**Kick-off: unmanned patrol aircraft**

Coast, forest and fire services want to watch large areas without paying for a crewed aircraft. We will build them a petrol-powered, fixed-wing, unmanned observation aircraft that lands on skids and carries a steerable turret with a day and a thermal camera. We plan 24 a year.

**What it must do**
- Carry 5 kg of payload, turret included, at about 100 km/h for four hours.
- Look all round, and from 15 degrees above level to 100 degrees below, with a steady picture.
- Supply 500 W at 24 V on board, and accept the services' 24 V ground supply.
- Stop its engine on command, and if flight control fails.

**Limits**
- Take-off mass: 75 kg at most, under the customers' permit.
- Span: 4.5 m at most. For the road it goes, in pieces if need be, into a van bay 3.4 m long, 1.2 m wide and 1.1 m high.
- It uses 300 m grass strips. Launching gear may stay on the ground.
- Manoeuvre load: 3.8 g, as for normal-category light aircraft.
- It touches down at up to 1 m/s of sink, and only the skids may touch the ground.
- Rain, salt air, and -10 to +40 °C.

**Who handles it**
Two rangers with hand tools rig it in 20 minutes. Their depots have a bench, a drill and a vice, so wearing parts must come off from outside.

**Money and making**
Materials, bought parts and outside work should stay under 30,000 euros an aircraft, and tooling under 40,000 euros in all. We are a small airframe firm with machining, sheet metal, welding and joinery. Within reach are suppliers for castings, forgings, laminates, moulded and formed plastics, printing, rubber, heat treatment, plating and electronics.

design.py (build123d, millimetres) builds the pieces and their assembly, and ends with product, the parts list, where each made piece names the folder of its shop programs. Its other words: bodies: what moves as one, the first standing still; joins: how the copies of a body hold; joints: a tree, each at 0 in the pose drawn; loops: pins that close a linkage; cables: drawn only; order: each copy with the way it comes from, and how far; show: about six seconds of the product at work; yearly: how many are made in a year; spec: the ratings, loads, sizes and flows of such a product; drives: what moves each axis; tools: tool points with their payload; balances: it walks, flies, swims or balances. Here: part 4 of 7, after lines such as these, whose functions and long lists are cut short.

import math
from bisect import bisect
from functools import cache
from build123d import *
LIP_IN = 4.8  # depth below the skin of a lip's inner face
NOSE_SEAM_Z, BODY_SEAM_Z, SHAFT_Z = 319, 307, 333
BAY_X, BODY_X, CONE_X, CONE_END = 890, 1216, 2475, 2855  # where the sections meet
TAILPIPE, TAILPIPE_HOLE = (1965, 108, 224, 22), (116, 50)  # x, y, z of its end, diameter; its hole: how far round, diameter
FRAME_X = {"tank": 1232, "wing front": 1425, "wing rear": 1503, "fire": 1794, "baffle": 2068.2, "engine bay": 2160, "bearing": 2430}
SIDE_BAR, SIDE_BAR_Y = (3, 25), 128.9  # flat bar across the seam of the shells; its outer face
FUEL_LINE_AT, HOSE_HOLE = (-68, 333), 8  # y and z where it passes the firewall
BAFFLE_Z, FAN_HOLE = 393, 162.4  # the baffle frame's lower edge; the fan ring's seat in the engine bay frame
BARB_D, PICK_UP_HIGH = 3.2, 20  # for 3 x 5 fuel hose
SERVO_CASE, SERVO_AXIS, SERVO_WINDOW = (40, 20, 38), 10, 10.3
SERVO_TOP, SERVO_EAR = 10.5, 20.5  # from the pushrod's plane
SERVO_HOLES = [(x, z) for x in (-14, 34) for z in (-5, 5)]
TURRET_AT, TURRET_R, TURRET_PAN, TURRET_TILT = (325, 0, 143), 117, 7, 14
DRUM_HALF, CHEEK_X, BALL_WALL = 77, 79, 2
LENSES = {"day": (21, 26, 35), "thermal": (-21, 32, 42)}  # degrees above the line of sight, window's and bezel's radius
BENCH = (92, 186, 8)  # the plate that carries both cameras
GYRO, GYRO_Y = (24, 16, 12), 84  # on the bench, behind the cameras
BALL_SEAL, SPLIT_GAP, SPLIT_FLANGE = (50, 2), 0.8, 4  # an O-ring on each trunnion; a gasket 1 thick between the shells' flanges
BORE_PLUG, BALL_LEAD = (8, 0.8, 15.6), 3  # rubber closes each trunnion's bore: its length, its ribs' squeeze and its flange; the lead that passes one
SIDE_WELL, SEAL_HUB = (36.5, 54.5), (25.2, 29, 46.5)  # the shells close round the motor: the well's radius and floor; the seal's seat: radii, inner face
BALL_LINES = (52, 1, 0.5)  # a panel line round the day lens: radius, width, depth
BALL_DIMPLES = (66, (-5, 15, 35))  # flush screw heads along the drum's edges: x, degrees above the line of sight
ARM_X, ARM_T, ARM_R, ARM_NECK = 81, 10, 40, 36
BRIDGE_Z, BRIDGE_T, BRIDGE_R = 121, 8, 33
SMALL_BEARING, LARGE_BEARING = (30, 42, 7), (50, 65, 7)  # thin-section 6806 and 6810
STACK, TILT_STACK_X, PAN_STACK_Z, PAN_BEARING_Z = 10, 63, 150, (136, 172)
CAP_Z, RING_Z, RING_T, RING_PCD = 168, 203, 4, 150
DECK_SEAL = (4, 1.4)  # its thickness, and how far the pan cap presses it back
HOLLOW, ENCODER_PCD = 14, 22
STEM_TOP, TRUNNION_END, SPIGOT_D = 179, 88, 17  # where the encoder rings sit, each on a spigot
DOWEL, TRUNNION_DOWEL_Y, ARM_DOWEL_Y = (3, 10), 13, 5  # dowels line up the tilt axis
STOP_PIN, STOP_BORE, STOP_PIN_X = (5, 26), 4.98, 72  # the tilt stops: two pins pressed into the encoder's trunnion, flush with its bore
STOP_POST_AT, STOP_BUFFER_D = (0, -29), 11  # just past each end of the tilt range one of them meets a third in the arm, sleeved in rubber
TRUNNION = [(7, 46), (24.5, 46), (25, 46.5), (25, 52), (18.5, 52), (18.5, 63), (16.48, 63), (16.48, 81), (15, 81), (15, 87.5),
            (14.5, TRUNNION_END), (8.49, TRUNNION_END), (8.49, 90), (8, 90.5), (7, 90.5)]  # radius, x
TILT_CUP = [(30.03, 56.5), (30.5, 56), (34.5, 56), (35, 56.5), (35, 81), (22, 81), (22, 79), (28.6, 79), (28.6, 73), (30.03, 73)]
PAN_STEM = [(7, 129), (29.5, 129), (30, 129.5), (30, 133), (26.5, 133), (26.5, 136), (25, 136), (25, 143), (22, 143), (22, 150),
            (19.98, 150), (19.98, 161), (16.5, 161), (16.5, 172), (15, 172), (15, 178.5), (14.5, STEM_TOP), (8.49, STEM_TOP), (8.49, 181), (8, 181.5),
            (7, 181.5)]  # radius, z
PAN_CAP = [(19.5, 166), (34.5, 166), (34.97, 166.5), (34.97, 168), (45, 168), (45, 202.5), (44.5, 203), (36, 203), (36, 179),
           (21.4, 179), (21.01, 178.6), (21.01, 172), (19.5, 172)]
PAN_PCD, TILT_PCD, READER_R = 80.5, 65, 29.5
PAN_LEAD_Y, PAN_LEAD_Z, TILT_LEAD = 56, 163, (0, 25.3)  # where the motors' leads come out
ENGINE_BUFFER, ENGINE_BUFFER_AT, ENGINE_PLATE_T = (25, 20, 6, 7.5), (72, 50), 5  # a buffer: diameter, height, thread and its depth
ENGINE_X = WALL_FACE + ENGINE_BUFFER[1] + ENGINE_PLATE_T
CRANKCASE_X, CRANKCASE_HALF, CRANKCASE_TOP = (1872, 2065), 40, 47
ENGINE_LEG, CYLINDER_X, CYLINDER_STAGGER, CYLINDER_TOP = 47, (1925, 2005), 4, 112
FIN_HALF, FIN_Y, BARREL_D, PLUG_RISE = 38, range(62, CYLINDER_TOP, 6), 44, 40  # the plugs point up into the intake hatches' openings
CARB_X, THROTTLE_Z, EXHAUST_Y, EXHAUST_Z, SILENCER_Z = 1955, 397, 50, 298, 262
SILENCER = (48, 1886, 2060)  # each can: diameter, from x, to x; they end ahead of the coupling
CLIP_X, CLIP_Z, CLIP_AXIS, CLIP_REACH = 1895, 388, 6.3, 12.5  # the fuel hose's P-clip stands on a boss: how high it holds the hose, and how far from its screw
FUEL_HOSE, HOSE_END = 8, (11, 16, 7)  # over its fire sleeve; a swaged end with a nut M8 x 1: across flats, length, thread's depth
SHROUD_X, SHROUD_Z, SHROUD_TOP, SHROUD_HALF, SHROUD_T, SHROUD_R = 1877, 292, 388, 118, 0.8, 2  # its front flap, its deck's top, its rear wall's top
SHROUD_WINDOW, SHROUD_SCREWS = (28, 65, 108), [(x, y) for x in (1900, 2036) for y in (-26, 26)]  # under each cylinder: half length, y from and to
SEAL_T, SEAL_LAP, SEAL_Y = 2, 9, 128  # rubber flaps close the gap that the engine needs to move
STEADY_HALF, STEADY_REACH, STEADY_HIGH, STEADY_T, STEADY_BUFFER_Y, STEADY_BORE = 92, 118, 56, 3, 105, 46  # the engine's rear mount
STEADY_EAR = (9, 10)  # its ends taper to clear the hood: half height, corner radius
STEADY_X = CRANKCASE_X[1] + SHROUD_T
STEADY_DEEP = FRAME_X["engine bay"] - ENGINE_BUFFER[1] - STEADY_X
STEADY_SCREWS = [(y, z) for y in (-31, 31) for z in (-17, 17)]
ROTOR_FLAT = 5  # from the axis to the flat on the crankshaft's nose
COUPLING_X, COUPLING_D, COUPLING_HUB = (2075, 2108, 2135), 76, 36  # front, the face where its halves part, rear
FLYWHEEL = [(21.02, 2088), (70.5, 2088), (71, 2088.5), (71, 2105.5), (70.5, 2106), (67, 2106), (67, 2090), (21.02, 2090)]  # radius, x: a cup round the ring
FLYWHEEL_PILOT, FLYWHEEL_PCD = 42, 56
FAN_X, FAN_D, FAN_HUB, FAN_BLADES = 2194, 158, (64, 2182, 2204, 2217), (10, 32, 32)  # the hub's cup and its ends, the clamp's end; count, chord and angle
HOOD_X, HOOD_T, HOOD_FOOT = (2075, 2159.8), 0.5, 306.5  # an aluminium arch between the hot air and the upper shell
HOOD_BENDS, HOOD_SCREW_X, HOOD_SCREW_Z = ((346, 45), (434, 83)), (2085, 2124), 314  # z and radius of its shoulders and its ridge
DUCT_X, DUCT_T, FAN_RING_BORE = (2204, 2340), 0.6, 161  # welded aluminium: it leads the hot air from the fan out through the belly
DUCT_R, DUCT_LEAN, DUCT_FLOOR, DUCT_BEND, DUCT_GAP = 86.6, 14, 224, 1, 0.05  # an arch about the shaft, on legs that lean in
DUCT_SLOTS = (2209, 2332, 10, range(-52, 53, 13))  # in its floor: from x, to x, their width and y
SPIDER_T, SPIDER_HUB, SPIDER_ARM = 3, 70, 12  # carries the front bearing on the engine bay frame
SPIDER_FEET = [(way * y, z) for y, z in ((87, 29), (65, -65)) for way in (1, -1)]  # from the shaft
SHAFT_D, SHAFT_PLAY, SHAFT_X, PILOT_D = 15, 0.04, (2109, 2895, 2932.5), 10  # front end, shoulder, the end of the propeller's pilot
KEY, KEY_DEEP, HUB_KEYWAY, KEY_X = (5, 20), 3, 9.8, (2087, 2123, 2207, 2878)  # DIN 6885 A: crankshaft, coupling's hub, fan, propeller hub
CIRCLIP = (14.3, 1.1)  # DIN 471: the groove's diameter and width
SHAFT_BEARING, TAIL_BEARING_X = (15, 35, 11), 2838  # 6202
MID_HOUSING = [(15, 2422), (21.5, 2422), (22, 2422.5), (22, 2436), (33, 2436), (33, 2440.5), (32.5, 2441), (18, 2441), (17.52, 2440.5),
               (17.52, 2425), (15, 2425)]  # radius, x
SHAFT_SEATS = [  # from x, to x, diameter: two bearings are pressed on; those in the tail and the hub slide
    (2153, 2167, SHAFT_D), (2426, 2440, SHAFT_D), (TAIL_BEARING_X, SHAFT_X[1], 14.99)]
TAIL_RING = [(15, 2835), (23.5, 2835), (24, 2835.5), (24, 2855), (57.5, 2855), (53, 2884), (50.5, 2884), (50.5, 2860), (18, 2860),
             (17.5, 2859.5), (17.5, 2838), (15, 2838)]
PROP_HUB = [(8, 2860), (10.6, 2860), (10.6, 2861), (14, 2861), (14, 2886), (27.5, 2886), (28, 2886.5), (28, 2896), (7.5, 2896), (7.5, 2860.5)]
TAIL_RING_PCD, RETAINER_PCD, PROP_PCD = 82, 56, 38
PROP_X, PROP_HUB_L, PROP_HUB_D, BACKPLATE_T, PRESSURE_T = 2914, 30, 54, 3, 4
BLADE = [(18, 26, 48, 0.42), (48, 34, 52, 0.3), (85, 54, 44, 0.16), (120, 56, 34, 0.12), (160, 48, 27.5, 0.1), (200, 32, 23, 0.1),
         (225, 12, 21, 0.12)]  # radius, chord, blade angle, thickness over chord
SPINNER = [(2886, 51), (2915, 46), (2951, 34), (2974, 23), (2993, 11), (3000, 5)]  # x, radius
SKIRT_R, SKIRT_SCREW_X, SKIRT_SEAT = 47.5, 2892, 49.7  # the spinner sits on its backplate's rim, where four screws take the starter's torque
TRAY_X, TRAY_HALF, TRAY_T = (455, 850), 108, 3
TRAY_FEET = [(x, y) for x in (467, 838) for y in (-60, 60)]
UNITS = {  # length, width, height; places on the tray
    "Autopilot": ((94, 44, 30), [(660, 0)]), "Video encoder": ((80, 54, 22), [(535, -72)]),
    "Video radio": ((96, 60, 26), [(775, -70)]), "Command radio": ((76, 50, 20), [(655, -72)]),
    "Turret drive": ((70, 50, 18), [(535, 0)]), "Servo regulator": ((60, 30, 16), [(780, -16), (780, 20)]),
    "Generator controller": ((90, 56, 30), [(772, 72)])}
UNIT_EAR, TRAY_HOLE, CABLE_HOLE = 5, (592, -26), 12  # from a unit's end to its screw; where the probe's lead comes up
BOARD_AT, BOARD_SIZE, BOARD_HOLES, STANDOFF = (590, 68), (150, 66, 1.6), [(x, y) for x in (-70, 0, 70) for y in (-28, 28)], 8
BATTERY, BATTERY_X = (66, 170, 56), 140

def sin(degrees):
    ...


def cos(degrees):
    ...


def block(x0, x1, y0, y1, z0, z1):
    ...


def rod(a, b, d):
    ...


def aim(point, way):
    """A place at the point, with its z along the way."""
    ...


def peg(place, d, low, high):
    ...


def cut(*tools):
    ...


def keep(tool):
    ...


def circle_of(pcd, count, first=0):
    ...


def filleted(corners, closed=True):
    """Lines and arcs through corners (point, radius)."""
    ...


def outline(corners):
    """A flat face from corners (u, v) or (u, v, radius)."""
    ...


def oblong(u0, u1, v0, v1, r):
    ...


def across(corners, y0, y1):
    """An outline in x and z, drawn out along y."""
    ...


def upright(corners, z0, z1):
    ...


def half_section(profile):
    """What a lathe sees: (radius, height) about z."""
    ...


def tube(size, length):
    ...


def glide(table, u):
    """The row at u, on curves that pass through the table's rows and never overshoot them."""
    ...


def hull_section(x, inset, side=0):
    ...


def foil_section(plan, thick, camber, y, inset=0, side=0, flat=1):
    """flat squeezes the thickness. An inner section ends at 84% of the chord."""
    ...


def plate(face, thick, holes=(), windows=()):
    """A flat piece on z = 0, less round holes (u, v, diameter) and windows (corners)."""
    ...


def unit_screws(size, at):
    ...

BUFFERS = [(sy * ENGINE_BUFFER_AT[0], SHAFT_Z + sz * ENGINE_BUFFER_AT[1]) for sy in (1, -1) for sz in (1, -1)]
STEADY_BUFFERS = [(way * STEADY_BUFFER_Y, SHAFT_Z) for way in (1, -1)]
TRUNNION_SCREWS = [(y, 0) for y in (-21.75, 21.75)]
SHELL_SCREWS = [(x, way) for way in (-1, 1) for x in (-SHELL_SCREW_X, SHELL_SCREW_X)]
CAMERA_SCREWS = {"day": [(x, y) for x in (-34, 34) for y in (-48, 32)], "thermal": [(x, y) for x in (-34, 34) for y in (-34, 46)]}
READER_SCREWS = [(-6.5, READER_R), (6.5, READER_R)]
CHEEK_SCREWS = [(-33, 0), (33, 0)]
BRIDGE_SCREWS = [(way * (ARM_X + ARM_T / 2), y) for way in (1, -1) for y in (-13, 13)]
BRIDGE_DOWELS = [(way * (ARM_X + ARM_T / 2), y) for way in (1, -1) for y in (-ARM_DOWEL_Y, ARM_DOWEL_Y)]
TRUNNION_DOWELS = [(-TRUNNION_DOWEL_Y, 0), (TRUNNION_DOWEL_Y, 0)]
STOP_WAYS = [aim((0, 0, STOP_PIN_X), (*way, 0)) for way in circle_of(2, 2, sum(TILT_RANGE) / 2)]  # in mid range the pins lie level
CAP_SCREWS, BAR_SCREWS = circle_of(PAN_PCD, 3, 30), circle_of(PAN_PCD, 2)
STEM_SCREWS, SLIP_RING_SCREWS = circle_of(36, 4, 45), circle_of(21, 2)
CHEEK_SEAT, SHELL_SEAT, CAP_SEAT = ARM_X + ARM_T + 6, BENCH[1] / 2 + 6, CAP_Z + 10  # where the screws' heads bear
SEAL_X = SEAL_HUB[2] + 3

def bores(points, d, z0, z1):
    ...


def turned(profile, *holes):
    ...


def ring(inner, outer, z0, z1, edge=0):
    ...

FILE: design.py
def make_pan_cap():
    return turned(PAN_CAP, *bores(CAP_SCREWS, 3.4, CAP_Z, RING_Z), *bores(CAP_SCREWS, 6, CAP_SEAT, RING_Z),
                  *bores(circle_of(PAN_PCD, 4, 45), 4, RING_Z - 12, RING_Z), *bores(BAR_SCREWS, 3, RING_Z - 9, RING_Z), *bores(READER_SCREWS, 3, 170, 179))


def make_pan_stem():
    return turned(PAN_STEM, *bores(STEM_SCREWS, 4, 129, 141), *bores(circle_of(ENCODER_PCD, 3), 3, 170, 179))


def bar_outline(grow):
    half, hub = PAN_PCD / 2 + 4.5 + grow, 15.5 + grow
    right = [(0, -hub - 2, hub), (hub + 7, -5.5 - grow, 10), (half, -5.5 - grow, 3), (half, 5.5 + grow, 3), (hub + 7, 5.5 + grow, 10)]
    return right + [(-x, -y, r) for x, y, r in right]


def make_turret_ring():
    """The slip ring and its bar pass through the window, so four screws free the whole turret."""
    reach = RING_PCD / 2 * cos(45) + 12
    holes = [(*p, 4.5) for p in circle_of(RING_PCD, 4, 45) + circle_of(PAN_PCD, 4, 45)] + [(0, READER_R, CABLE_HOLE)]
    return plate(outline(oblong(-reach, reach, -reach, reach, 12)), RING_T, holes + [(*p, 20) for p in circle_of(104, 2, 90)], [bar_outline(1)])


def make_slip_ring_bar():
    return plate(outline(bar_outline(0)), RING_T, [(0, 0, HOLLOW + 0.4)] + [(*p, 3) for p in SLIP_RING_SCREWS] + [(*p, 3.4) for p in BAR_SCREWS])


def make_deck_seal():
    """Closed-cell foam, bonded on the deck. It hugs the pan cap, and keeps what the turret's well catches from the avionics."""
    thick, squeeze = DECK_SEAL
    return plate(Face(Wire.make_circle(RING_PCD / 2 - 8.5)), thick, [(0, 0, 2 * (PAN_CAP[4][0] - squeeze)), (0, PAN_LEAD_Y, 3)])


def make_trunnion():
    return turned(TRUNNION, *bores(TRUNNION_SCREWS, 3.4, 46, 52), *bores(TRUNNION_DOWELS, DOWEL[0], 46, 52), *bores(circle_of(ENCODER_PCD, 3), 3, 79, 88),
                  *[peg(way, STOP_BORE, 0, STOP_PIN[1]) for way in STOP_WAYS])


def make_stop_buffer():
    return ring(STOP_PIN[0] + 0.1, STOP_BUFFER_D, 0, STOP_PIN[1] - ARM_T)


def make_tilt_motor_cup():
    return turned(TILT_CUP, *bores(circle_of(TILT_PCD, 4, 45), 3, ARM_X - 10, ARM_X), *bores([TILT_LEAD], 4, ARM_X - 3, ARM_X))


def arm_outline():
    neck = math.sqrt(ARM_R ** 2 - (ARM_NECK / 2 + 6) ** 2)
    half, wide = ARM_NECK / 2, ARM_NECK / 2 + 6
    top = filleted([((wide, neck), 0), ((half, neck + 6), 12), ((half, BRIDGE_Z), 0), ((-half, BRIDGE_Z), 0), ((-half, neck + 6), 12), ((-wide, neck), 0)], closed=False)
    return Face(Wire([*top.edges(), Edge.make_three_point_arc((-wide, neck), (0, -ARM_R), (wide, neck))]))


ARM_WINDOW = oblong(-8, 8, 48, 100, 7)


def make_yoke_arm():
    """Drawn flat: z = 0 is its inner face, y points up."""
    with BuildPart() as part:
        extrude(arm_outline(), amount=ARM_T, dir=(0, 0, 1))
        extrude(outline(ARM_WINDOW), amount=ARM_T, mode=Mode.SUBTRACT)
        cut(*bores([(0, 0)], SMALL_BEARING[1] + 0.02, 0, SMALL_BEARING[2]), *bores([(0, 0)], SMALL_BEARING[1] - 3, 0, ARM_T))
        cut(*bores(circle_of(TILT_PCD, 4, 45), 3.4, 0, ARM_T), *bores(READER_SCREWS + CHEEK_SCREWS, 3, 0, ARM_T), *bores([TILT_LEAD], 6, 0, ARM_T))
        cut(*bores([STOP_POST_AT], STOP_BORE, 0, ARM_T))
        cut(*[rod((y, BRIDGE_Z - 12, ARM_T / 2), (y, BRIDGE_Z, ARM_T / 2), 4) for _, y in BRIDGE_SCREWS[:2]])
        cut(*[rod((y, BRIDGE_Z - 6, ARM_T / 2), (y, BRIDGE_Z, ARM_T / 2), DOWEL[0]) for _, y in BRIDGE_DOWELS[:2]])
    return part.part


def bridge_outline():
    end, half = ARM_X + ARM_T, ARM_NECK / 2
    right = [(BRIDGE_R / 2, -BRIDGE_R, 20), (BRIDGE_R + 12, -half, 20), (end, -half, 3), (end, half, 3), (BRIDGE_R + 12, half, 20), (BRIDGE_R / 2, BRIDGE_R, 20)]
    return outline(right + [(-x, -y, r) for x, y, r in right])


BRIDGE_GROOVE = (76, 8, 4)  # half length, width, depth: the cables' way


def make_yoke_bridge():
    half, wide, deep = BRIDGE_GROOVE
    with BuildPart() as part:
        extrude(bridge_outline(), amount=BRIDGE_T)
        with BuildSketch():
            SlotCenterToCenter(2 * half, wide)
        extrude(amount=deep, mode=Mode.SUBTRACT)
        cut(*bores(BRIDGE_SCREWS + STEM_SCREWS, 4.5, 0, BRIDGE_T), *bores(STEM_SCREWS, 8, 0, 4), *bores([(0, 0)], HOLLOW, 0, BRIDGE_T))
        cut(*bores(BRIDGE_DOWELS, DOWEL[0], 0, BRIDGE_T))
    return part.part


def bench_outline():
    x, y = BENCH[0] / 2, BENCH[1] / 2
    right = [(x, -y, 3), (x, -8), (x - 13, -8, 5), (x - 13, 8, 5), (x, 8), (x, y, 3)]
    return outline(right + [(-c[0], -c[1], *c[2:]) for c in right])


BENCH_WINDOWS = [oblong(-24, 24, y0, y1, 8) for y0, y1 in ((-80, -8), (8, 74))]
GYRO_SCREWS = unit_screws(GYRO, (0, GYRO_Y))


def make_camera_bench():
    x, y, z = (v / 2 for v in BENCH)
    with BuildPart() as part:
        extrude(bench_outline(), amount=z, both=True)
        cut(*[upright(corners, -z, z) for corners in BENCH_WINDOWS], *bores(CAMERA_SCREWS["day"] + CAMERA_SCREWS["thermal"] + GYRO_SCREWS, 3, -z, z))
        cut(*[rod((way * x, v, 0), (way * (x - 11), v, 0), 3) for way in (1, -1) for v, _ in TRUNNION_SCREWS])
        cut(*[rod((way * x, v, 0), (way * (x - 6), v, 0), DOWEL[0]) for way in (1, -1) for v, _ in TRUNNION_DOWELS])
        cut(*[rod((u, way * y, 0), (u, way * (y - 11), 0), 3) for u, way in SHELL_SCREWS])
    return part.part


def camera(name, way, length, lens_d, lens_end):
    z, axis = way * BENCH[2] / 2, TURRET_R * sin(LENSES[name][0])
    with BuildPart() as part:
        add(across(oblong(-27, 27, *sorted((z, way * 68)), 3), *length))
        add([rod((0, length[0], axis), (0, -lens_end, axis), lens_d)] + [block(-39, 39, y - 5, y + 5, z, z + way * 3) for _, y in CAMERA_SCREWS[name][:2]])
        cut(*bores(CAMERA_SCREWS[name], 3.4, -10, 10), rod((0, 2 - lens_end, axis), (0, -lens_end, axis), lens_d - 6))
    return part.part


def make_day_camera():
    return camera("day", 1, (-58, 55), 48, 84)


def make_thermal_camera():
    return camera("thermal", -1, (-40, 52), 60, 78)


def lens_place(name):
    """On the face of its bezel, whose rim stands 0.5 over the ball; z outward."""
    turn, _, bezel = LENSES[name]
    way = Vector(0, -cos(turn), sin(turn))
    return aim(way * (math.sqrt(TURRET_R ** 2 - bezel ** 2) + 0.5), way)


def ball_zone(r, x0, x1):
    return Plane.YZ * Solid.make_sphere(r) & block(x0, x1, -200, 200, -200, 200)


def ball_body(wall):
    """The ball with a well in each side for motor and encoder, less a wall."""
    (r, floor), (_, hub, inner) = SIDE_WELL, SEAL_HUB
    wells = [rod((way * (floor - wall), 0, 0), (way * 100, 0, 0), 2 * (r + wall)) for way in (1, -1)]
    hubs = [rod((way * inner, 0, 0), (way * 100, 0, 0), 2 * hub) for way in (1, -1) if wall]
    return ball_zone(TURRET_R - wall, wall - DRUM_HALF, DRUM_HALF - wall).cut(*wells, *hubs)


def seal_seats():
    """The trunnions' bores, each with the groove that squeezes its O-ring by a fifth."""
    r = BALL_SEAL[0] / 2 + 0.8 * BALL_SEAL[1]
    return [rod((-100, 0, 0), (100, 0, 0), 2 * SEAL_HUB[0])] + [rod((way * (SEAL_X - 1.4), 0, 0), (way * (SEAL_X + 1.4), 0, 0), 2 * r) for way in (1, -1)]


def ball_shell(way):
    with BuildPart() as part:
        add(ball_body(0))
        bosses = [rod((x, way * BENCH[1] / 2, 0), (x, way * TURRET_R, 0), 10) for x, _ in SHELL_SCREWS[:2]]
        flange = block(-200, 200, -2.4, 2.4, -200, 200) - ball_body(SPLIT_FLANGE)
        cut(ball_body(BALL_WALL).cut(flange, *bosses))
        keep(block(-200, 200, way * SPLIT_GAP / 2, way * 200, -200, 200))
        cut(*seal_seats())
        if way < 0:
            r, wide, deep = BALL_LINES
            line = peg(lens_place("day"), 2 * r + wide, -20, 5) - peg(lens_place("day"), 2 * r - wide, -20, 5)
            cut((line + Rot(-LENSES["thermal"][0] - 9, 0, 0) * block(-DRUM_HALF, DRUM_HALF, -200, 0, -wide / 2, wide / 2)) - ball_zone(TURRET_R - deep, -100, 100))
            x, turns = BALL_DIMPLES
            heads = [Rot(-turn, 0, 0) * Pos(side * x, -math.sqrt(TURRET_R ** 2 - x ** 2), 0) for turn in turns for side in (1, -1)]
            cut(*[peg(aim(head.position, head.position), 4, -deep, 1) for head in heads])
            add([peg(lens_place(name), 2 * bezel, -7, 0) for name, (_, _, bezel) in LENSES.items()])
            for name, (_, window, bezel) in LENSES.items():
                cut(peg(lens_place(name), 2 * bezel, 0, 10), peg(lens_place(name), 2 * window + 0.2, -4, 0), peg(lens_place(name), 2 * window - 5, -12, 0))
                cut(*[peg(lens_place(name) * Pos(*p), 3, -0.8, 1) for p in circle_of(window + bezel, 6)])
        for x, _ in SHELL_SCREWS[:2]:
            cut(rod((x, way * 80, 0), (x, way * TURRET_R, 0), 3.4), rod((x, way * SHELL_SEAT, 0), (x, way * TURRET_R, 0), 6.4))
    return part.part


def make_ball_gasket():
    """Half of the shells' joint, from one O-ring to the other. Laid flat: x along the tilt axis."""
    def edge(wall):
        x, r, floor = DRUM_HALF - wall, SIDE_WELL[0] + wall, SIDE_WELL[1] - wall
        return [(floor, SEAL_HUB[1] if wall else foot), (floor, r), (x, r), (x, math.sqrt((TURRET_R - wall) ** 2 - x ** 2))]
    foot = BALL_SEAL[0] / 2 + BALL_SEAL[1]
    outer, inner = edge(0), [(SEAL_HUB[2], foot), (SEAL_HUB[2], SEAL_HUB[1])] + edge(SPLIT_FLANGE)
    with BuildPart() as part:
        with BuildSketch():
            with BuildLine():
                for way in (1, -1):
                    Polyline([(way * x, y) for x, y in outer[::-1] + inner])
                for (x, y), r in ((outer[-1], TURRET_R), (inner[-1], TURRET_R - SPLIT_FLANGE)):
                    ThreePointArc((x, y), (0, r), (-x, y))
            make_face()
        extrude(amount=1)
    return part.part


def make_ball_o_ring():
    with BuildPart() as part:
        Torus((BALL_SEAL[0] + BALL_SEAL[1]) / 2, BALL_SEAL[1] / 2)
    return part.part


def bore_plug(hole):
    """Its flange bears on z = 0, and its two ribs seal in the bore above."""
    long, squeeze, flange = BORE_PLUG
    core, crest = HOLLOW / 2 - squeeze, HOLLOW / 2 + squeeze
    ribs = [point for z in (0, long / 2) for point in ((core, z + 1), (crest, z + 1.7), (crest, z + 2.3), (core, z + long / 2))]
    return [(hole / 2, -1.2), (flange / 2, -1.2), (flange / 2, 0), (core, 0), *ribs, (hole / 2, long)]


def make_ball_vent():
    """Its membrane lets the ball breathe as the aircraft climbs and sinks, and keeps water out."""
    return turned(bore_plug(4) + [(2, 0), (0, 0), (0, -0.6), (2, -0.6)])


def make_lead_seal():
    return turned(bore_plug(BALL_LEAD))


def make_front_ball_shell():
    return ball_shell(-1)


def make_rear_ball_shell():
    return ball_shell(1)


def make_cheek():
    face = ARM_X + ARM_T
    with BuildPart() as part:
        add(ball_zone(TURRET_R, CHEEK_X, 200))
        cut(ball_zone(TURRET_R - BALL_WALL, CHEEK_X - 1, 200).cut(*[rod((face, y, 0), (TURRET_R, y, 0), 10) for y, _ in CHEEK_SCREWS]))
        cut(block(0, face + 0.3, -ARM_NECK / 2 - 0.3, ARM_NECK / 2 + 0.3, 50, 200))
        for y, _ in CHEEK_SCREWS:
            cut(rod((face - 1, y, 0), (TURRET_R, y, 0), 3.4), rod((CHEEK_SEAT, y, 0), (TURRET_R, y, 0), 6.4))
    return part.part


def window(name):
    return turned(oblong(0, LENSES[name][1], -4, -1, 0))


def bearing_ring(size, outer):
    bore, outside, width = size
    split = bore + (outside - bore) * 0.43
    return ring(split + 0.1, outside, 0, width, 0.3) if outer else ring(bore, split, 0, width, 0.3)


def stator(size):
    """The laminations stand on z = 0, with the end windings above and below."""
    outside, bore, _, ends = size
    r, i = outside / 2, bore / 2
    return turned([(i, 0), (i + 0.5, 0), (i + 0.5, -ends, 2), (r - 2, -ends, 2), (r - 2, 0), (r, 0, 0.3), (r, STACK, 0.3), (r - 2, STACK),
                   (r - 2, STACK + ends, 2), (i + 0.5, STACK + ends, 2), (i + 0.5, STACK), (i, STACK)])


def rotor(size):
    return ring(size[2], size[1] - 1.2, 0, STACK, 0.3)


def make_encoder_ring():
    return turned([(SPIGOT_D / 2, 0), (16.4, 0), (16.4, 4), (24.5, 4), (24.5, 7), (SPIGOT_D / 2, 7)], *bores(circle_of(ENCODER_PCD, 3), 3.4, 0, 7))


def make_encoder_reader():
    with BuildPart() as part:
        extrude(outline(oblong(-10, 10, READER_R - 4.7, READER_R + 4.5, 1)), amount=7)
        cut(*bores(READER_SCREWS, 3.2, 0, 7))
    return part.part


def make_slip_ring():
    return turned([(0, -27), (6.2, -27), (6.2, 0), (14.5, 0), (14.5, 2.5), (6.2, 2.5), (6.2, 5), (0, 5)], *bores(SLIP_RING_SCREWS, 3.2, 0, 3))


def make_slip_ring_rotor():
    return turned(oblong(0, HOLLOW / 2 - 0.05, -38, -27.1, 0))


def rubber_buffer(size):
    d, high, thread, deep = size
    return turned([(0, deep), (thread / 2, deep), (thread / 2, 0), (d / 2, 0), (d / 2, high), (thread / 2, high), (thread / 2, high - deep), (0, high - deep)])


# ================================================================ engine and shaft line: round pieces about z, which is the aircraft's x
SHAFT = Location(Plane((0, 0, SHAFT_Z), x_dir=(0, 1, 0), z_dir=(1, 0, 0)))
ENGINE_LEGS = [(sy * ENGINE_LEG, sz * ENGINE_LEG) for sy in (1, -1) for sz in (1, -1)]
GENERATOR_SCREWS, GENERATOR_X = circle_of(97, 4), (1832, 1866)
THROTTLE_SERVO = Location(Plane((CARB_X + 24.5, 0, THROTTLE_Z), x_dir=(0, 1, 0), z_dir=(0, 0, 1)))
BRACKET_X, BRACKET_T, BRACKET_Y, BRACKET_FOOT, BRACKET_HIGH = CARB_X + 24.5 + SERVO_EAR, 2, (-20, 39), 46, 32
BRACKET_SCREWS = [(BRACKET_X + 38, y) for y in (-10, 28)]
CASE_TOP, CARB_INLET = SHAFT_Z + CRANKCASE_TOP, (CARB_X - 28, -CLIP_REACH, CLIP_Z + CLIP_AXIS)
FLYWHEEL_SCREWS, RING_X = circle_of(FLYWHEEL_PCD, 3, 60), FLYWHEEL[-1][1]
CYLINDERS = [(x + side * CYLINDER_STAGGER, side) for side in (1, -1) for x in CYLINDER_X]
PLUG_CAPS = [aim((x, side * 95, SHAFT_Z + 12), (0, side * cos(PLUG_RISE), sin(PLUG_RISE))) for x, side in CYLINDERS]
PLUG_CAP = (16, 22)


def cylinder_bank():
    """Two barrels along y in common fins, with a cover at each end, so that the air goes in above and out below."""
    x0, x1, y0, y1 = CYLINDER_X[0] - FIN_HALF, CYLINDER_X[1] + FIN_HALF, FIN_Y[0], FIN_Y[-1] + 1.5
    low, high = SHROUD_Z + 1, SHAFT_Z + FIN_HALF
    with BuildPart() as bank:
        extrude(Plane.YZ.offset(x0) * outline([(y0, low), (y1, low), (y1, high - 14), (y1 - 14, high), (y0, high)]), amount=x1 - x0)
        cut(*[block(x0 + 1, x1 - 1, y + 1.5, ahead, low, high) for y, ahead in zip(FIN_Y, FIN_Y[1:])])
        add([rod((x, CRANKCASE_HALF - 10, SHAFT_Z), (x, CYLINDER_TOP - 14, SHAFT_Z), BARREL_D) for x in CYLINDER_X])
        add([rod((x, EXHAUST_Y, EXHAUST_Z), (x, EXHAUST_Y, SHAFT_Z - 15), 22) for x in CYLINDER_X])
    return bank.part


def make_engine():
    """Two-stroke flat four, 114 cm3 (bore 36, stroke 28, the pistons' crowns 78 from the axis): crankcase, mounting legs, finned cylinders and plug caps."""
    (x0, x1), half, floor = CRANKCASE_X, CRANKCASE_HALF, SHROUD_Z + 3
    bank = cylinder_bank()
    with BuildPart() as part:
        extrude(Plane.YZ.offset(x0) * outline([(-half, floor, 6), (half, floor, 6), (half, CASE_TOP, 1), (-half, CASE_TOP, 1)]), amount=x1 - x0)
        add(SHAFT * upright(oblong(-55, 55, -55, 55, 8), GENERATOR_X[1], x0 + 4))
        add([SHAFT * s for s in bores(ENGINE_LEGS, 14, ENGINE_X, x0) + bores([(0, 0)], 44, x1, x1 + 8)] + bores(SHROUD_SCREWS, 10, SHROUD_Z, floor))
        add([Pos(CYLINDER_STAGGER, 0, 0) * bank, Pos(-CYLINDER_STAGGER, 0, 0) * bank.mirror(Plane.XZ)])
        extrude(Plane.XY.offset(CASE_TOP) * outline(oblong(CLIP_X - 7, CLIP_X + 7, -CLIP_REACH - 5, 7, 3)), amount=CLIP_Z - CASE_TOP)
        cut(*[peg(place, PLUG_CAP[0] + 8, 4, 40) for place in PLUG_CAPS])
        add([peg(place, PLUG_CAP[0], -6, PLUG_CAP[1]) for place in PLUG_CAPS])
        cut(*[SHAFT * s for s in bores([(0, 0)], SHAFT_D + 0.06, 1800, 2100) + bores([(0, 0)], 52, x0 + 22, x1 - 22)])
        cut(*[SHAFT * s for s in bores(ENGINE_LEGS, 6, ENGINE_X, ENGINE_X + 16) + bores(GENERATOR_SCREWS, 4, GENERATOR_X[1], GENERATOR_X[1] + 9)])
        cut(*[SHAFT * s for s in bores(STEADY_SCREWS, 5, x1 - 11, x1)], *bores(SHROUD_SCREWS, 4, SHROUD_Z, SHROUD_Z + 10))
        cut(*bores(BRACKET_SCREWS, 4, CASE_TOP - 9, CASE_TOP), *bores([(CARB_X, 0)], 28, SHAFT_Z + 10, CASE_TOP), *bores([(CLIP_X, 0)], 5, CLIP_Z - 9, CLIP_Z))
    return part.part


def key_place(x):
    """The floor of a key's seat, on the shaft's +x side."""
    return Location(Plane((SHAFT_D / 2 - KEY_DEEP, 0, x), x_dir=(0, 0, 1), z_dir=(1, 0, 0)))


def key_seat(x):
    wide, long = KEY
    return key_place(x) * upright(oblong(-long / 2, long / 2, -wide / 2, wide / 2, wide / 2), 0, wide)


def hub_keyway(x0, x1):
    return block(0, HUB_KEYWAY, -KEY[0] / 2, KEY[0] / 2, x0, x1)


def make_key():
    with BuildPart() as part:
        with BuildSketch():
            SlotOverall(KEY[1], KEY[0])
        extrude(amount=KEY[0])
    return part.part


def make_crankshaft():
    (x0, x1), r, nose = CRANKCASE_X, SHAFT_D / 2, GENERATOR_X[0]
    return turned([(0, nose + 18), (3, nose + 18), (3, nose + 1), (6, nose + 1), (6, nose + 8), (r, nose + 8), (r, x0 + 22.1), (25, x0 + 22.1),
                   (25, x1 - 22.1), (r, x1 - 22.1), (r, KEY_X[0] + 12), (r - 1, KEY_X[0] + 13), (0, KEY_X[0] + 13)], key_seat(KEY_X[0]),
                  block(ROTOR_FLAT, r, -r, r, nose, nose + 8))


def make_silencer():
    """A can under each bank, and a cross pipe that ends in one tailpipe, well clear of the skin."""
    (x, y, end, d), z, (can_d, x0, x1) = TAILPIPE, SILENCER_Z, SILENCER
    can = Solid.revolve(half_section([(0, x0), (can_d / 2, x0, 8), (can_d / 2, x1, 8), (0, x1)]), 360, Axis.Z)
    path = filleted([((x, -EXHAUST_Y, z), 0), ((x, y, z), 16), ((x, y, end), 0)], closed=False)
    with BuildPart() as part:
        with BuildSketch(Plane(path @ 0, z_dir=path % 0)):
            Circle(d / 2)
        sweep(path=path)
        add([aim((side * CYLINDER_STAGGER, side * EXHAUST_Y, z), (1, 0, 0)) * can for side in (1, -1)])
        add(bores([(at, side * EXHAUST_Y) for at, side in CYLINDERS], 20, z + 8, EXHAUST_Z))
        cut(*bores([(x, y)], d - 2, end, z - 16))
    return part.part


def make_carburettor():
    """With its air filter, and a nipple M8 x 1 for the fuel hose."""
    with BuildPart() as part:
        extrude(Plane.XY.offset(CASE_TOP) * outline(oblong(CARB_X - 20, CARB_X + 20, -20, 20, 4)), amount=34)
        add(bores([(CARB_X, 0)], 54, CASE_TOP + 34, CASE_TOP + 52) + [rod(CARB_INLET, Vector(CARB_INLET) + (9, 0, 0), 8)])
        cut(*bores([(CARB_X, 0)], 28, CASE_TOP, CASE_TOP + 48), rod((CARB_X - 21, 0, THROTTLE_Z), (CARB_X + 21, 0, THROTTLE_Z), 6.06))
    return part.part


def make_bulkhead_union():
    """Takes the fuel through the firewall, whose facing lies on z = 0: a nipple M8 x 1 toward the engine, a beaded barb toward the tank."""
    r = BARB_D / 2
    with BuildPart() as part:
        revolve(half_section([(1, -24), (r, -24), (r + 0.4, -21.5), (r, -21.5), (r, -13), (HOSE_HOLE / 2, -13), (HOSE_HOLE / 2, 12), (1, 12)]), Axis.Z)
        add(nut(HOSE_HOLE, 14, 4))
    return part.part


def make_hose_end():
    """Its nut's mouth lies on z = 0."""
    flats, long, deep = HOSE_END
    with BuildPart() as part:
        add([nut(8, flats, deep + 1), turned(oblong(1, FUEL_HOSE / 2 + 0.8, deep, long, 0))])
    return part.part


def make_hose_clip():
    """The hose runs along y, and the screw stands on the z axis."""
    with BuildPart() as part:
        add(rod((-CLIP_REACH, -6, CLIP_AXIS), (-CLIP_REACH, 6, CLIP_AXIS), 2 * CLIP_AXIS - 0.1))
        extrude(outline([(-CLIP_REACH, -6), (6, -6, 5), (6, 6, 5), (-CLIP_REACH, 6)]), amount=1.8)
        cut(rod((-CLIP_REACH, -7, CLIP_AXIS), (-CLIP_REACH, 7, CLIP_AXIS), FUEL_HOSE), *bores([(0, 0)], 5.3, 0, 2))
    return part.part


def make_butterfly():
    """On its spindle, along x, at idle; the socket takes the servo's spline."""
    with BuildPart() as part:
        add([rod((-22, 0, 0), (21, 0, 0), 6), rod((20.1, 0, 0), (34, 0, 0), 10), rod((-23, 0, 0), (-20.1, 0, 0), 9)])
        Cylinder(13.5, 1.2, rotation=(5, 0, 0))
        cut(rod((29, 0, 0), (34, 0, 0), 5.9))
    return part.part


def make_servo_spline():
    with BuildPart() as part:
        add(rod((0, -SERVO_TOP - 7.9, 0), (0, -SERVO_TOP + 5.5, 0), 5.9))
    return part.part


def make_throttle_bracket():
    """A bent angle: its upright at x = 0, its foot on z = 0."""
    t, axis = BRACKET_T, THROTTLE_Z - CASE_TOP
    with BuildPart() as part:
        add(across([(0, 0, 2 * t), (BRACKET_FOOT, 0), (BRACKET_FOOT, t), (t, t, t), (t, BRACKET_HIGH), (0, BRACKET_HIGH)], *BRACKET_Y))
        cut(block(-1, t + 1, -SERVO_AXIS - 0.3, SERVO_CASE[0] - SERVO_AXIS + 0.3, axis - SERVO_WINDOW, axis + SERVO_WINDOW))
        cut(*[rod((-1, y, axis + z), (t + 1, y, axis + z), 3.4) for y, z in SERVO_HOLES], *bores([(x - BRACKET_X, y) for x, y in BRACKET_SCREWS], 4.5, 0, t))
    return part.part


def baffle_face(x, inset, half, z0, z1):
    """The body's section at x less the inset, within these limits. Laid flat: y across, z up."""
    return (Plane.YZ.offset(x).to_local_coords(Face(hull_section(x, inset))) & outline(oblong(-half, half, z0, z1, 0))).face()


def shroud_flap():
    return baffle_face(SHROUD_X, 7, SHROUD_HALF, 0, SHROUD_Z)


def shroud_wall():
    return baffle_face(CRANKCASE_X[1], 11, SHROUD_HALF, SHROUD_Z - SHROUD_T, SHROUD_TOP)


SHROUD_WINDOWS = [oblong(x - SHROUD_WINDOW[0], x + SHROUD_WINDOW[0], *sorted(side * y for y in SHROUD_WINDOW[1:]), 5) for x, side in CYLINDERS]
SHROUD_HOLES = [(x, side * EXHAUST_Y, 23) for x, side in CYLINDERS] + [(*p, 4.5) for p in SHROUD_SCREWS]
SHROUD_WALL_HOLES = [(0, SHAFT_Z, STEADY_BORE)] + [(y, SHAFT_Z + z, 5.5) for y, z in STEADY_SCREWS]


def make_cooling_shroud():
    """A Z across the bay: the cool air ahead and above reaches the fan behind and below only through the fins."""
    (x0, x1), z, t, r = (SHROUD_X, CRANKCASE_X[1]), SHROUD_Z, SHROUD_T, SHROUD_R
    with BuildPart() as part:
        add(across([(x0, 200), (x0, z, r + t), (x1, z, r), (x1, 400), (x1 + t, 400), (x1 + t, z - t, r + t), (x0 + t, z - t, r), (x0 + t, 200)], -SHROUD_HALF, SHROUD_HALF))
        keep(Solid.extrude(Plane.YZ.offset(x0 - 1) * shroud_flap(), (x1 - x0 - 8, 0, 0)) + Solid.extrude(Plane.YZ.offset(x1 - 10) * shroud_wall(), (20, 0, 0)))
        cut(*[upright(corners, z - t, z) for corners in SHROUD_WINDOWS], *[rod((x, y, z - t), (x, y, z), d) for x, y, d in SHROUD_HOLES])
        cut(*[rod((x1, y, v), (x1 + t, y, v), d) for y, v, d in SHROUD_WALL_HOLES])
    return part.part


def make_front_shroud_seal():
    return plate(baffle_face(SHROUD_X, 0.3, SEAL_Y, 0, SHROUD_Z) - baffle_face(SHROUD_X, 7 + SEAL_LAP, SHROUD_HALF - SEAL_LAP, 0, 400), SEAL_T)


def make_rear_shroud_seal():
    x, half = CRANKCASE_X[1], SIDE_BAR_Y - SIDE_BAR[0] - 0.4
    inside = baffle_face(x, 11 + SEAL_LAP, SHROUD_HALF - SEAL_LAP, 0, SHROUD_TOP - SEAL_LAP)
    return plate(baffle_face(x, LIP_IN + 0.5, half, SHROUD_Z - SHROUD_T - SEAL_T, BAFFLE_Z + 5) - inside, SEAL_T)


def make_side_shroud_seal():
    half = (SEAL_Y - SHROUD_HALF + SEAL_LAP) / 2
    return plate(outline(oblong(SHROUD_X + SHROUD_T + SHROUD_R, STEADY_X, -half, half, 0)), SEAL_T)


def make_engine_plate():
    y, z = (v + 13 for v in ENGINE_BUFFER_AT)
    holes = [(u, v - SHAFT_Z, 6.6) for u, v in BUFFERS] + [(*p, 6.6) for p in ENGINE_LEGS] + [(0, 0, 92), (66, 0, 26), (-66, 0, 26)]
    return plate(outline(oblong(-y, y, -z, z, 13)), ENGINE_PLATE_T, holes)


def steady_outline(full, end):
    """Of its whole height as far as full; from there its ears taper."""
    half, r = STEADY_EAR
    right = [(full, -STEADY_HIGH / 2, 0), (end, -half, r), (end, half, r), (full, STEADY_HIGH / 2, 0)]
    return right + [(-u, -v, r) for u, v, r in right]

def make_engine_steady():
    """A bent hat that carries the crankcase's rear end on two more buffers. Its back lies on y = 0."""
    half, deep, t, z = STEADY_HALF, STEADY_DEEP, STEADY_T, STEADY_HIGH / 2
    right = [(half, 0, 2 * t), (half, deep - t, t), (STEADY_REACH, deep - t), (STEADY_REACH, deep), (half - t, deep, 2 * t), (half - t, t, t)]
    holes = [(0, 0, STEADY_BORE)] + [(*p, 5.5) for p in STEADY_SCREWS] + [(y, 0, 6.6) for y, _ in STEADY_BUFFERS]
    with BuildPart() as part:
        extrude(outline(right + [(-u, *rest) for u, *rest in right[::-1]]), amount=STEADY_HIGH)
        keep(Pos(0, 0, z) * across(steady_outline(half + t, STEADY_REACH), -1, deep + 1))
        cut(*[rod((u, -1, z + v), (u, deep + 1, z + v), d) for u, v, d in holes])
    return part.part


def make_generator_stator():
    x0, x1 = GENERATOR_X
    return turned([(9, x0 + 11), (36, x0 + 11), (36, x1 - 7), (16, x1 - 7), (16, x1 - 4), (54, x1 - 4), (54, x1), (9, x1)], *bores(GENERATOR_SCREWS, 4.5, x1 - 4, x1))


def make_generator_rotor():
    """The flat in its bore takes the generator's torque."""
    x0, x1 = GENERATOR_X
    with BuildPart() as part:
        add(turned([(3.3, x0), (42, x0, 3), (42, x1 - 6), (36.6, x1 - 6), (36.6, x0 + 4), (12, x0 + 4), (12, x0 + 8), (6, x0 + 8), (6, x0 + 0.8), (3.3, x0 + 0.8)]))
        add(block(ROTOR_FLAT + 0.02, 8, -5, 5, x0, x0 + 8))
    return part.part


def clamp_hub(x0, x1):
    """Drawn shut on the shaft by a screw across its slit, which lies opposite the keyway."""
    r, x = COUPLING_HUB / 2, (x0 + x1) / 2
    with BuildPart() as hub:
        add(rod((0, 0, x0), (0, 0, x1), COUPLING_HUB))
        cut(block(-r, 0, -0.5, 0.5, x0, x1), rod((-12, 5, x), (-12, r, x), 9.5))
        add([rod((-12, -8, x), (-12, 6, x), 5), rod((-12, 5, x), (-12, 10, x), 8.5)])
    return hub.part


def make_coupling():
    """The engine's half, with the rubber ring. With the ring's three bolts out, the engine drops clear and the shaft stays."""
    (x0, x1, _), face = COUPLING_X, FLYWHEEL[0][1]
    hub = clamp_hub(x0, face)
    with BuildPart() as part:
        add([hub, *bores([(0, 0)], FLYWHEEL_PILOT, face, RING_X)])
        revolve(half_section([(0, RING_X), (COUPLING_D / 2, RING_X, 3), (COUPLING_D / 2, x1, 3), (0, x1)]), Axis.Z)
        cut(*bores([(0, 0)], SHAFT_D, x0, x1), hub_keyway(x0, x1), *bores(FLYWHEEL_SCREWS, 5, RING_X, RING_X + 8))
    return part.part


def make_flywheel():
    return turned(FLYWHEEL, *bores(FLYWHEEL_SCREWS, 5.5, FLYWHEEL[0][1], RING_X))


def make_coupling_hub():
    _, x0, x1 = COUPLING_X
    hub = clamp_hub(x0 + 5, x1)
    with BuildPart() as part:
        add([hub, *bores([(0, 0)], COUPLING_D - 4, x0, x0 + 5), *bores(circle_of(COUPLING_D - 20, 3), 10, x0 + 5, x0 + 11)])
        cut(*bores([(0, 0)], SHAFT_D - SHAFT_PLAY, x0, x1), hub_keyway(x0, x1))
    return part.part


def make_fan():
    """Draws the air through the fins and blows it into the exit duct."""
    (d, x0, x1, x2), (count, chord, angle) = FAN_HUB, FAN_BLADES
    hub = clamp_hub(x1, x2)
    with BuildPart() as part:
        with Locations((0, 0, FAN_X)):
            with PolarLocations(0, count):
                Box(chord, FAN_D / 2, 2, rotation=(0, angle, 0), align=(Align.CENTER, Align.MIN, Align.CENTER))
        keep(rod((0, 0, x0), (0, 0, x1), FAN_D))
        add(rod((0, 0, x0), (0, 0, x1), d))
        cut(rod((0, 0, x0), (0, 0, x1 - 3), d - 5))
        add([hub, rod((0, 0, FAN_X), (0, 0, x1), COUPLING_HUB)])
        cut(*bores([(0, 0)], SHAFT_D - SHAFT_PLAY, x0, x2), hub_keyway(x0, x2))
    return part.part


def rolled(line, thick, x0, x1):
    """A sheet along x. Its outer face follows the line, which is drawn in y and z and turns left."""
    def inside(edge, at):
        return edge @ at + (edge % at).rotate(Axis.Z, 90) * thick
    edges = [Edge.make_line(edge @ at, inside(edge, at)) for edge, at in ((line[0], 0), (line[-1], 1))]
    for edge in line:
        a, mid, b = (inside(edge, at) for at in (0, 0.5, 1))
        edges += [edge, Edge.make_line(a, b) if edge.geom_type == GeomType.LINE else Edge.make_three_point_arc(a, mid, b)]
    return Solid.extrude(Plane.YZ.offset(x0) * Face(Wire(edges)), (x1 - x0, 0, 0))


HOOD_Y = SIDE_BAR_Y - SIDE_BAR[0]
HOOD_SCREWS = [aim((x, side * (HOOD_Y - HOOD_T), HOOD_SCREW_Z), (0, -side, 0)) for x in HOOD_SCREW_X for side in (1, -1)]


def hood_line():
    (shoulder, small), (ridge, large) = HOOD_BENDS
    with BuildLine() as line:
        FilletPolyline((HOOD_Y, HOOD_FOOT), (HOOD_Y, shoulder), (0, ridge), (-HOOD_Y, shoulder), (-HOOD_Y, HOOD_FOOT), radius=[small, large, small])
    return [edge if (edge @ 0 - Vector(0, HOOD_FOOT)).cross(edge % 0).Z > 0 else edge.reversed() for edge in line.edges().sort_by(lambda edge: -(edge @ 0.5).X)]


def make_hood():
    """From one side longeron to the other, behind the shroud. Still air lies between it and the shell."""
    with BuildPart() as part:
        add(rolled(hood_line(), HOOD_T, *HOOD_X))
        cut(*[peg(place, 3.4, -2, 1) for place in HOOD_SCREWS])
    return part.part


def duct_line(inset=0, floor=DUCT_FLOOR):
    """The duct's legs and arch, that far inside their outer face."""
    r = DUCT_R - inset
    y, z = r * cos(DUCT_LEAN), SHAFT_Z - r * sin(DUCT_LEAN)
    foot = y - (z - floor) * sin(DUCT_LEAN) / cos(DUCT_LEAN)
    return [Edge.make_line((foot, floor), (y, z)), Edge.make_three_point_arc((y, z), (0, SHAFT_Z + r), (-y, z)), Edge.make_line((-y, z), (-foot, floor))]


def duct_face(inset, floor):
    line = duct_line(inset, floor)
    return Face(Wire(line + [Edge.make_line(line[-1] @ 1, line[0] @ 0)]))


DUCT_WALL_FOOT = DUCT_FLOOR + DUCT_T + DUCT_BEND
DUCT_HALF = (duct_line(DUCT_T + DUCT_GAP)[0] @ 0).X
DUCT_WINDOWS = [oblong(*DUCT_SLOTS[:2], y - DUCT_SLOTS[2] / 2, y + DUCT_SLOTS[2] / 2, DUCT_SLOTS[2] / 2 - 0.5) for y in DUCT_SLOTS[3]]
DUCT_SHAFT_HOLE = SHAFT_D + 2


def make_fan_ring():
    return tube((FAN_RING_BORE + 2 * DUCT_T, DUCT_T), DUCT_X[0] - FRAME_X["engine bay"])


def make_duct_front():
    return plate(duct_face(DUCT_T + DUCT_GAP, DUCT_FLOOR + DUCT_T), DUCT_T, [(0, SHAFT_Z, FAN_RING_BORE)])


def make_duct_back():
    """The slotted floor, and the rear wall that is bent up from it."""
    (x0, x1), z, t, r = DUCT_X, DUCT_FLOOR, DUCT_T, DUCT_BEND
    with BuildPart() as part:
        add(across([(x0, z), (x1, z, r + t), (x1, z + 3), (x1 - t, z + 3), (x1 - t, z + t, r), (x0, z + t)], -DUCT_HALF, DUCT_HALF))
        extrude(Plane.YZ.offset(x1 - t) * duct_face(t + DUCT_GAP, DUCT_WALL_FOOT), amount=t, dir=(1, 0, 0))
        cut(*[upright(corners, z, z + t) for corners in DUCT_WINDOWS], rod((x1 - t, 0, SHAFT_Z), (x1, 0, SHAFT_Z), DUCT_SHAFT_HOLE))
    return part.part


def make_duct_cover():
    with BuildPart() as part:
        add(rolled(duct_line(), DUCT_T, *DUCT_X))
    return part.part


def make_bearing_spider():
    with BuildPart() as part:
        with BuildSketch() as flat:
            Circle(SPIDER_HUB / 2)
            for foot in SPIDER_FEET:
                SlotCenterPoint(Vector(foot) / 2, foot, SPIDER_ARM)
            fillet([v for v in flat.vertices() if abs(Vector(v).length - SPIDER_HUB / 2) < 0.01 and abs(v.Y) > 0.01], 4)
        extrude(amount=SPIDER_T)
        cut(*bores([(0, 0)], 2 * MID_HOUSING[2][0] + 0.3, 0, SPIDER_T), *bores(circle_of(RETAINER_PCD, 3, 90), 3.4, 0, SPIDER_T), *bores(SPIDER_FEET, 4.5, 0, SPIDER_T))
    return part.part


def make_propeller_shaft():
    """Ground under size between its seats. Its shoulder stands clear of the backplate, so the end screw clamps hub and tail bearings against the circlip."""
    (x0, x1, x2), r, pilot = SHAFT_X, (SHAFT_D - SHAFT_PLAY) / 2, (PILOT_D - SHAFT_PLAY) / 2
    floor, groove, tail = CIRCLIP[0] / 2, (TAIL_BEARING_X - CIRCLIP[1], TAIL_BEARING_X), SHAFT_SEATS[-1][2] / 2
    seats = [point for a, b, d in SHAFT_SEATS[:-1] for point in ((r, a), (d / 2, a), (d / 2, b), (r, b))]
    return turned([(0, x0), (r - 1, x0), (r, x0 + 1), *seats, (r, groove[0]), (floor, groove[0]), (floor, groove[1]), (tail, groove[1]), (tail, x1 - 0.5), (tail - 0.5, x1),
                   (pilot, x1), (pilot, x2 - 0.5), (pilot - 0.5, x2), (0, x2)], *[key_seat(x) for x in KEY_X[1:]], *bores([(0, 0)], 6, x2 - 16, x2))


def make_mid_bearing_housing():
    return turned(MID_HOUSING, *bores(circle_of(RETAINER_PCD, 3, 90), 3.4, 2436, 2441))


def make_tail_ring():
    return turned(TAIL_RING, *bores(circle_of(TAIL_RING_PCD, 6, 90), 4.5, CONE_END, CONE_END + 5), *bores(circle_of(RETAINER_PCD, 3), 3, CONE_END, CONE_END + 5))


def make_bearing_retainer():
    return plate(Face(Wire.make_circle(RETAINER_PCD / 2 + 5)), 2, [(0, 0, 30)] + [(*p, 3.4) for p in circle_of(RETAINER_PCD, 3)])


def make_propeller_hub():
    return turned(PROP_HUB, hub_keyway(2860, 2896), *bores(circle_of(PROP_PCD, 6), 5, 2886, 2896))


PROP_FACE = PROP_X - PROP_HUB_L / 2
BACKPLATE = [(5.05, PROP_FACE - BACKPLATE_T), (SKIRT_R - 4.5, PROP_FACE - BACKPLATE_T), (SKIRT_R - 4.5, SPINNER[0][0] + 1), (SKIRT_R, SPINNER[0][0] + 1),
             (SKIRT_R, PROP_FACE - 1), (SKIRT_R - 1, PROP_FACE), (5.05, PROP_FACE)]
SKIRT_SCREWS = [aim((*p, SKIRT_SCREW_X), (*p, 0)) for p in circle_of(2 * SKIRT_SEAT, 4, 45)]


def make_spinner_backplate():
    return turned(BACKPLATE, *bores(circle_of(PROP_PCD, 6), 5.5, PROP_FACE - BACKPLATE_T, PROP_FACE), *[peg(place, 3, -8, 0) for place in SKIRT_SCREWS])


def make_pressure_plate():
    return plate(Face(Wire.make_circle(PROP_HUB_D / 2)), PRESSURE_T, [(0, 0, 10.3)] + [(*p, 5.5) for p in circle_of(PROP_PCD, 6)])


def make_propeller():
    """Two blades along y, 450 across: a pusher that turns clockwise, seen from behind."""
    with BuildPart() as part:
        Cylinder(PROP_HUB_D / 2, PROP_HUB_L)
        rims = []
        for k in range(13):
            r = BLADE[0][0] + (BLADE[-1][0] - BLADE[0][0]) * k / 12
            chord, angle, thick = glide(BLADE, r)
            section = foil_section([(0, -0.45 * chord, chord), (1, -0.45 * chord, chord)], thick, 0.02, 0)
            rims.append(Pos(0, r, 0) * Rot(0, angle - 180, 0) * section)
        blade = Solid.make_loft(rims)
        add([blade, blade.rotate(Axis.Z, 180)])
        cut(*bores([(0, 0)], PILOT_D, -20, 20), *bores(circle_of(PROP_PCD, 6), 5.2, -20, 20))
    return part.part


def make_spinner():
    def solid(wall, start):
        rows = [(SPINNER[0][1] - wall, start)] + [(r - 1.2 * wall, x - wall) for x, r in SPINNER[1:] if r > 3 * wall]
        edge = Edge.make_spline([(r, 0, x) for r, x in rows])
        axis = [edge @ 1, (0, 0, rows[-1][1]), (0, 0, start), edge @ 0]
        return Solid.revolve(Face(Wire([edge] + [Edge.make_line(p, q) for p, q in zip(axis, axis[1:])])), 360, Axis.Z)
    start = SPINNER[0][0]
    with BuildPart() as part:
        add(solid(0, start))
        cut(solid(3.5, start - 1), rod((0, 0, start), (0, 0, PROP_FACE), 2 * SKIRT_R + 0.2))
        cut(across(oblong(-17, 17, start - 20, PROP_FACE + PROP_HUB_L + 6, 12), -60, 60))
        cut(*[peg(place, 3.4, -4, 0) for place in SKIRT_SCREWS], *[peg(place, 6.2, 0, 3) for place in SKIRT_SCREWS])
    return part.part


# ================================================================ electrics
UNIT_SCREWS = [p for size, places in UNITS.values() for at in places for p in unit_screws(size, at)]
BOARD_SCREWS = [(BOARD_AT[0] + x, BOARD_AT[1] + y) for x, y in BOARD_HOLES]
BATTERY_POSTS = [(0, way * (BATTERY[1] / 2 + 7)) for way in (1, -1)]


def unit(size):
    """A bought box with two ears and a row of sockets on top."""
    long, wide, high = size
    with BuildPart() as part:
        extrude(outline(oblong(-long / 2, long / 2, -wide / 2, wide / 2, 4)), amount=high - 4)
        extrude(outline(oblong(-long / 2 - 2 * UNIT_EAR, long / 2 + 2 * UNIT_EAR, -7, 7, 4)), amount=2)
        extrude(outline(oblong(-long / 3, long / 3, -5, 5, 1)), amount=high)
        cut(*bores(unit_screws(size, (0, 0)), 3.4, 0, 2))
    return part.part


def make_avionics_tray():
    windows = [oblong(x - size[0] / 2 + 6, x + size[0] / 2 - 6, y - size[1] / 2 + 7, y + size[1] / 2 - 7, 6) for size, places in UNITS.values() for x, y in places]
    windows += [oblong(BOARD_AT[0] + a, BOARD_AT[0] + b, BOARD_AT[1] - 26, BOARD_AT[1] + 26, 8) for a, b in ((-60, -10), (10, 60))]
    holes = [(*p, 4.5) for p in TRAY_FEET] + [(*p, 3) for p in UNIT_SCREWS + BOARD_SCREWS] + [(*TRAY_HOLE, CABLE_HOLE)]
    return plate(outline(oblong(*TRAY_X, -TRAY_HALF, TRAY_HALF, 15)), TRAY_T, holes, windows)


def make_power_board():
    long, wide, thick = BOARD_SIZE
    return plate(outline(oblong(-long / 2, long / 2, -wide / 2, wide / 2, 0)), thick, [(*p, 3.2) for p in BOARD_HOLES])


def make_standoff():
    with BuildPart() as part:
        with BuildSketch():
            RegularPolygon(2.75, 6, major_radius=False)
        extrude(amount=STANDOFF)
        add(bores([(0, 0)], 3, -6, 0))
        cut(*bores([(0, 0)], 3, 2, STANDOFF))
    return part.part


def bush(hole, long):
    """A rubber cable bush; its flange lies on z = 0."""
    r = hole / 2
    return turned([(r - 1.2, -long), (r, -long), (r, 0), (r + 1.2, 0), (r + 1.2, 1.2), (r - 1.2, 1.2)])


def make_battery():
    long, wide, high = BATTERY
    with BuildPart() as part:
        Box(long, wide, high, align=(Align.CENTER, Align.CENTER, Align.MIN))
        fillet(part.edges().filter_by(Axis.Y), 4)
    return part.part


def make_battery_cradle():
    x, y, high = BATTERY[0] / 2 + 0.3, BATTERY[1] / 2 + 0.3, BATTERY[2] + 2
    with BuildPart() as part:
        extrude(outline(oblong(-x - 2, x + 2, -y - 2, y + 2, 2)), amount=18)
        add([upright(oblong(-11, 11, v - 6.5, v + 6.5, 3), 0, high - 0.2) for _, v in BATTERY_POSTS])
        cut(block(-x, x, -y, y, 2, high), upright(oblong(-22, 22, -60, 60, 15), 0, 2), *bores(BATTERY_POSTS, 5, high - 12, high))
    return part.part


def make_battery_strap():
    y = BATTERY_POSTS[0][1] + 7
    return plate(outline(oblong(-11, 11, -y, y, 6)), 3, [(*p, 4.5) for p in BATTERY_POSTS])


def make_ground_socket():
    return turned([(0, -16), (6, -16), (6, 0), (8, 0), (8, 5), (5, 5), (5, -4), (0, -4)])


def make_safety_switch():
    """The panel's back lies on z = 0."""
    with BuildPart() as part:
        Box(13, 8, 16, align=(Align.CENTER, Align.CENTER, Align.MAX))
        add([rod((0, 0, 0), (0, 0, 9), 6), rod((0, 0, 8), (0, 1.4, 19), 2.8)])
    return part.part
